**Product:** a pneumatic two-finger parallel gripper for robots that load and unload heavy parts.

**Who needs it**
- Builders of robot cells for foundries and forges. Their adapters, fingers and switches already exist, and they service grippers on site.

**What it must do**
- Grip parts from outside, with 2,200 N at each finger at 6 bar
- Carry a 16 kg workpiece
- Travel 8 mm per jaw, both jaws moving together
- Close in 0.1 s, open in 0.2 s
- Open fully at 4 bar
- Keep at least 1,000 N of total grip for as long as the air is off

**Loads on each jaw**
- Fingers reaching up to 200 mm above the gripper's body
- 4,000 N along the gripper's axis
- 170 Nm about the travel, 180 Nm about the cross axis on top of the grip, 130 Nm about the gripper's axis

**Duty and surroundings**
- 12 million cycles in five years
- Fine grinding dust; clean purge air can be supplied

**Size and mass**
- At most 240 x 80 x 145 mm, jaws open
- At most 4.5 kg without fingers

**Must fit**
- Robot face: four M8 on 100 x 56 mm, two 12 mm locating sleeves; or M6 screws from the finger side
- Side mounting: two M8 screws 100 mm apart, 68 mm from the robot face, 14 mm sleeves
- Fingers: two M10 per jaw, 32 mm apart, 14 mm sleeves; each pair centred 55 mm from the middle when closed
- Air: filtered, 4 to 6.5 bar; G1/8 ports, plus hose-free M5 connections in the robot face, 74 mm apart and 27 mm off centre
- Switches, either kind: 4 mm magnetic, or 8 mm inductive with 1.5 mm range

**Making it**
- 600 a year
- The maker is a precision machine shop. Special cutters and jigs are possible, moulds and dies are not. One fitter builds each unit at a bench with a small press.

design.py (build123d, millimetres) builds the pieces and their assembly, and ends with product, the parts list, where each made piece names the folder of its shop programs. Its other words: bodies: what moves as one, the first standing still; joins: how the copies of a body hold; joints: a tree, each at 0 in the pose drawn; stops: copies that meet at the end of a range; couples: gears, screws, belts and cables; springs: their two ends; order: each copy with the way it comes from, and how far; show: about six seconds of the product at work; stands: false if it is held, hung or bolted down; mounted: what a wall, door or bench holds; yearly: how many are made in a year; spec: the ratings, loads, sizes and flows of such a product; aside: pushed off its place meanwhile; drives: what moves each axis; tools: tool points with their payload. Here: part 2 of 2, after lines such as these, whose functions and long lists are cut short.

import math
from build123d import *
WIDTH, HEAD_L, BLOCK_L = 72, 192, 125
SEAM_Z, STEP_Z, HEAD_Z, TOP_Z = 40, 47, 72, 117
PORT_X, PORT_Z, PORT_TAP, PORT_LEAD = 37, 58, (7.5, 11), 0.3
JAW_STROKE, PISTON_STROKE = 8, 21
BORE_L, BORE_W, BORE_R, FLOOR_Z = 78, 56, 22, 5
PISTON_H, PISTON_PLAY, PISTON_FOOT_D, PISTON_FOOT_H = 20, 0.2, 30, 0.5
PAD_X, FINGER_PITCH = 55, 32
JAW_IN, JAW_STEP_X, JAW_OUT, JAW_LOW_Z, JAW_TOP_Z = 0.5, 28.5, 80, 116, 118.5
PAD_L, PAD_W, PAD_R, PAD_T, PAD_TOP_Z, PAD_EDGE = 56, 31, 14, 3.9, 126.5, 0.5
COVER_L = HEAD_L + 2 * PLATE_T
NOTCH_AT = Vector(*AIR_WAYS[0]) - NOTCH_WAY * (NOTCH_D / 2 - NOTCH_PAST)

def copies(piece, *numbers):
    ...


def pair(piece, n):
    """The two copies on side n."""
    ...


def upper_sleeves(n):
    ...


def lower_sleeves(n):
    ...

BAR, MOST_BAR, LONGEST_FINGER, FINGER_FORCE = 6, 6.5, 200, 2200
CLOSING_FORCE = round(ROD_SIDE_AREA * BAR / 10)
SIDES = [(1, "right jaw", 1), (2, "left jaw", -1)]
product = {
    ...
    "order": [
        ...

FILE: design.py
        {"group": "spacer", "steps": [{"put": ["Spacer-1"]}, {"put": ["Dowel-1"], "from": [0, 0, -1], "travel": 15}]},
        {"put": ["@spacer"], "from": [0, 0, -1], "travel": 30},
        {"put": ["Inner spring-1", "Outer spring-1"], "from": [0, 0, -1], "travel": 75},
        {"group": "piston", "steps": [
            {"put": ["Piston-1"]},
            {"put": copies("Magnet post", 1, 2), "from": [0, 0, 1], "travel": 10},
            {"put": copies("Magnet", 1, 2), "from": [0, 0, 1], "travel": 15},
            {"put": ["Piston seal-1"], "from": [0, 0, -1], "travel": 12}]},
        # A press holds the piston by its oval, pushes it against the springs and onto the dowel, and takes the screw's torque
        {"put": ["@piston"], "from": [0, 0, -1], "travel": 60},
        # The greased shank seal slides over the thread on a thin fitting sleeve, in the open
        {"group": "screw", "steps": [
            {"put": ["Piston screw-1"]},
            {"put": ["Piston washer-1"], "from": [0, 0, 1], "travel": 50},
            {"put": ["Shank seal-1"], "from": [0, 0, 1], "travel": 50}]},
        {"put": ["@screw"], "from": [0, 0, -1], "travel": 65},
        {"group": "cylinder", "steps": [
            {"put": ["Spring housing-1"]},
            {"put": copies("Plug", 1, 2), "from": [0, 0, -1], "travel": 10},
            {"put": [*copies("Passage seal", 1, 2), *copies("Guide sleeve", 1, 2)], "from": [0, 0, 1], "travel": 10}]},
        {"put": ["@cylinder"], "from": [0, 0, -1], "travel": 50},
        {"put": copies("Housing screw", 1, 2, 3, 4), "from": [0, 0, -1], "travel": 55},
        *[step for n, _, side in SIDES for step in (
            {"put": [f"End plate-{n}"], "from": [side, 0, 0], "travel": 15},
            {"put": pair("End plate screw", n), "from": [side, 0, 0], "travel": 20},
            {"put": [f"Switch clamp-{n}"], "from": [side, 0, 0], "travel": 45},
            {"put": [f"Clamp screw-{n}"], "from": [side, 0, 0], "travel": 50},
            {"put": [f"Sealing bolt-{n}"], "from": [0, 0, -1], "travel": 35},
            {"put": [f"Pinch screw-{n}"], "from": [side, 0, 0], "travel": 45})],
        {"put": ["Top cover-1"], "from": [0, 0, 1], "travel": 10},
        {"put": copies("Cover screw", *range(1, 9)), "from": [0, 0, 1], "travel": 15},
        {"put": lower_sleeves(1) + lower_sleeves(2), "from": [0, 0, 1], "travel": 10},
        {"put": copies("Sliding cover", 1, 2), "from": [0, 0, 1], "travel": 10},
        *[step for n in (1, 2) for step in (
            {"group": f"pad {n}", "steps": [{"put": [f"Intermediate jaw-{n}"]}, {"put": [f"Cover seal-{n}"], "from": [0, 0, -1], "travel": 8}]},
            {"put": [f"@pad {n}"], "from": [0, 0, 1], "travel": 10})],
        {"put": upper_sleeves(1) + upper_sleeves(2), "from": [0, 0, 1], "travel": 10},
        {"put": ["Plug-3", "Label-1"], "from": [0, -1, 0], "travel": 10},
        *[{"put": pair("Key hole plug", n), "from": [side, 0, 0], "travel": 10} for n, _, side in SIDES],
    ],
    "show": [
        {"move": {"piston": PISTON_STROKE}, "seconds": 1.5},
        {"move": {"piston": 0}, "seconds": 1},
        {"move": {"piston": PISTON_STROKE}, "seconds": 1},
        {"move": {"piston": 0}, "seconds": 0.5},
        {"move": {"piston": PISTON_STROKE}, "seconds": 1},
        {"move": {"piston": 0}, "seconds": 1},
    ],
    "spec": {
        "size": [COVER_L, WIDTH, None],
        "grams": 4150,  # an estimate: about 3.85 kg without the dust parts, and 0.3 for them
        "mates": [["Housing-1", "G1/8"], ["Spring housing-1", "M8"], ["Base jaw-1", "M10"], ["Base jaw-2", "M10"]],
        # The two jaws share the piston's force, and the springs add to it: 3010 N give about 2200 N at each finger after friction
        "work": [{"drive": "piston", "by": "fluid", "out": name, "travel": JAW_STROKE, "newtons": FINGER_FORCE, "rated": CLOSING_FORCE} for _, name, _ in SIDES],
        "loads": [
            {"in": "Spring housing-1", "bar": MOST_BAR},
            *[{"on": f"Intermediate jaw-{n}", "newtons": FINGER_FORCE, "way": [side, 0, 0], "at": [side * PAD_X, 0, PAD_TOP_Z]} for n, _, side in SIDES],
            # The whole grip at the tip of the longest finger, 484 Nm about the guide
            *[{"on": f"Base jaw-{n}", "newtons": FINGER_FORCE, "way": [side, 0, 0], "at": [side * PAD_X, 0, TOP_Z + LONGEST_FINGER]} for n, _, side in SIDES],
            {"on": "Base jaw-1", "newtons": 4000, "way": [0, 0, 1], "at": [PAD_X, 0, JAW_TOP_Z]},
            # A jaw's rated moments of 170, 180 and 130 Nm about x, y and z, each as a force at the tip of the longest finger; the one about y comes on top of the grip
            {"on": "Base jaw-1", "newtons": 850, "way": [0, 1, 0], "at": [PAD_X, 0, TOP_Z + LONGEST_FINGER]},
            {"on": "Base jaw-1", "newtons": FINGER_FORCE + 900, "way": [1, 0, 0], "at": [PAD_X, 0, TOP_Z + LONGEST_FINGER]},
            {"on": "Base jaw-1", "newtons": 650, "way": [1, 0, 0], "at": [PAD_X, LONGEST_FINGER, JAW_TOP_Z]},
        ],
        "flows": [
            {"of": "air", "bar": BAR, "in": [PORT_X, 2 - WIDTH / 2, PORT_Z], "out": [NOTCH_AT.X, NOTCH_AT.Y, FLOOR_Z + PISTON_FOOT_H / 2]},
            {"of": "air", "bar": BAR, "in": [-PORT_X, 2 - WIDTH / 2, PORT_Z], "out": [-BORE_L / 2 + 8, 0, PORT_Z]},
        ],
    },
}
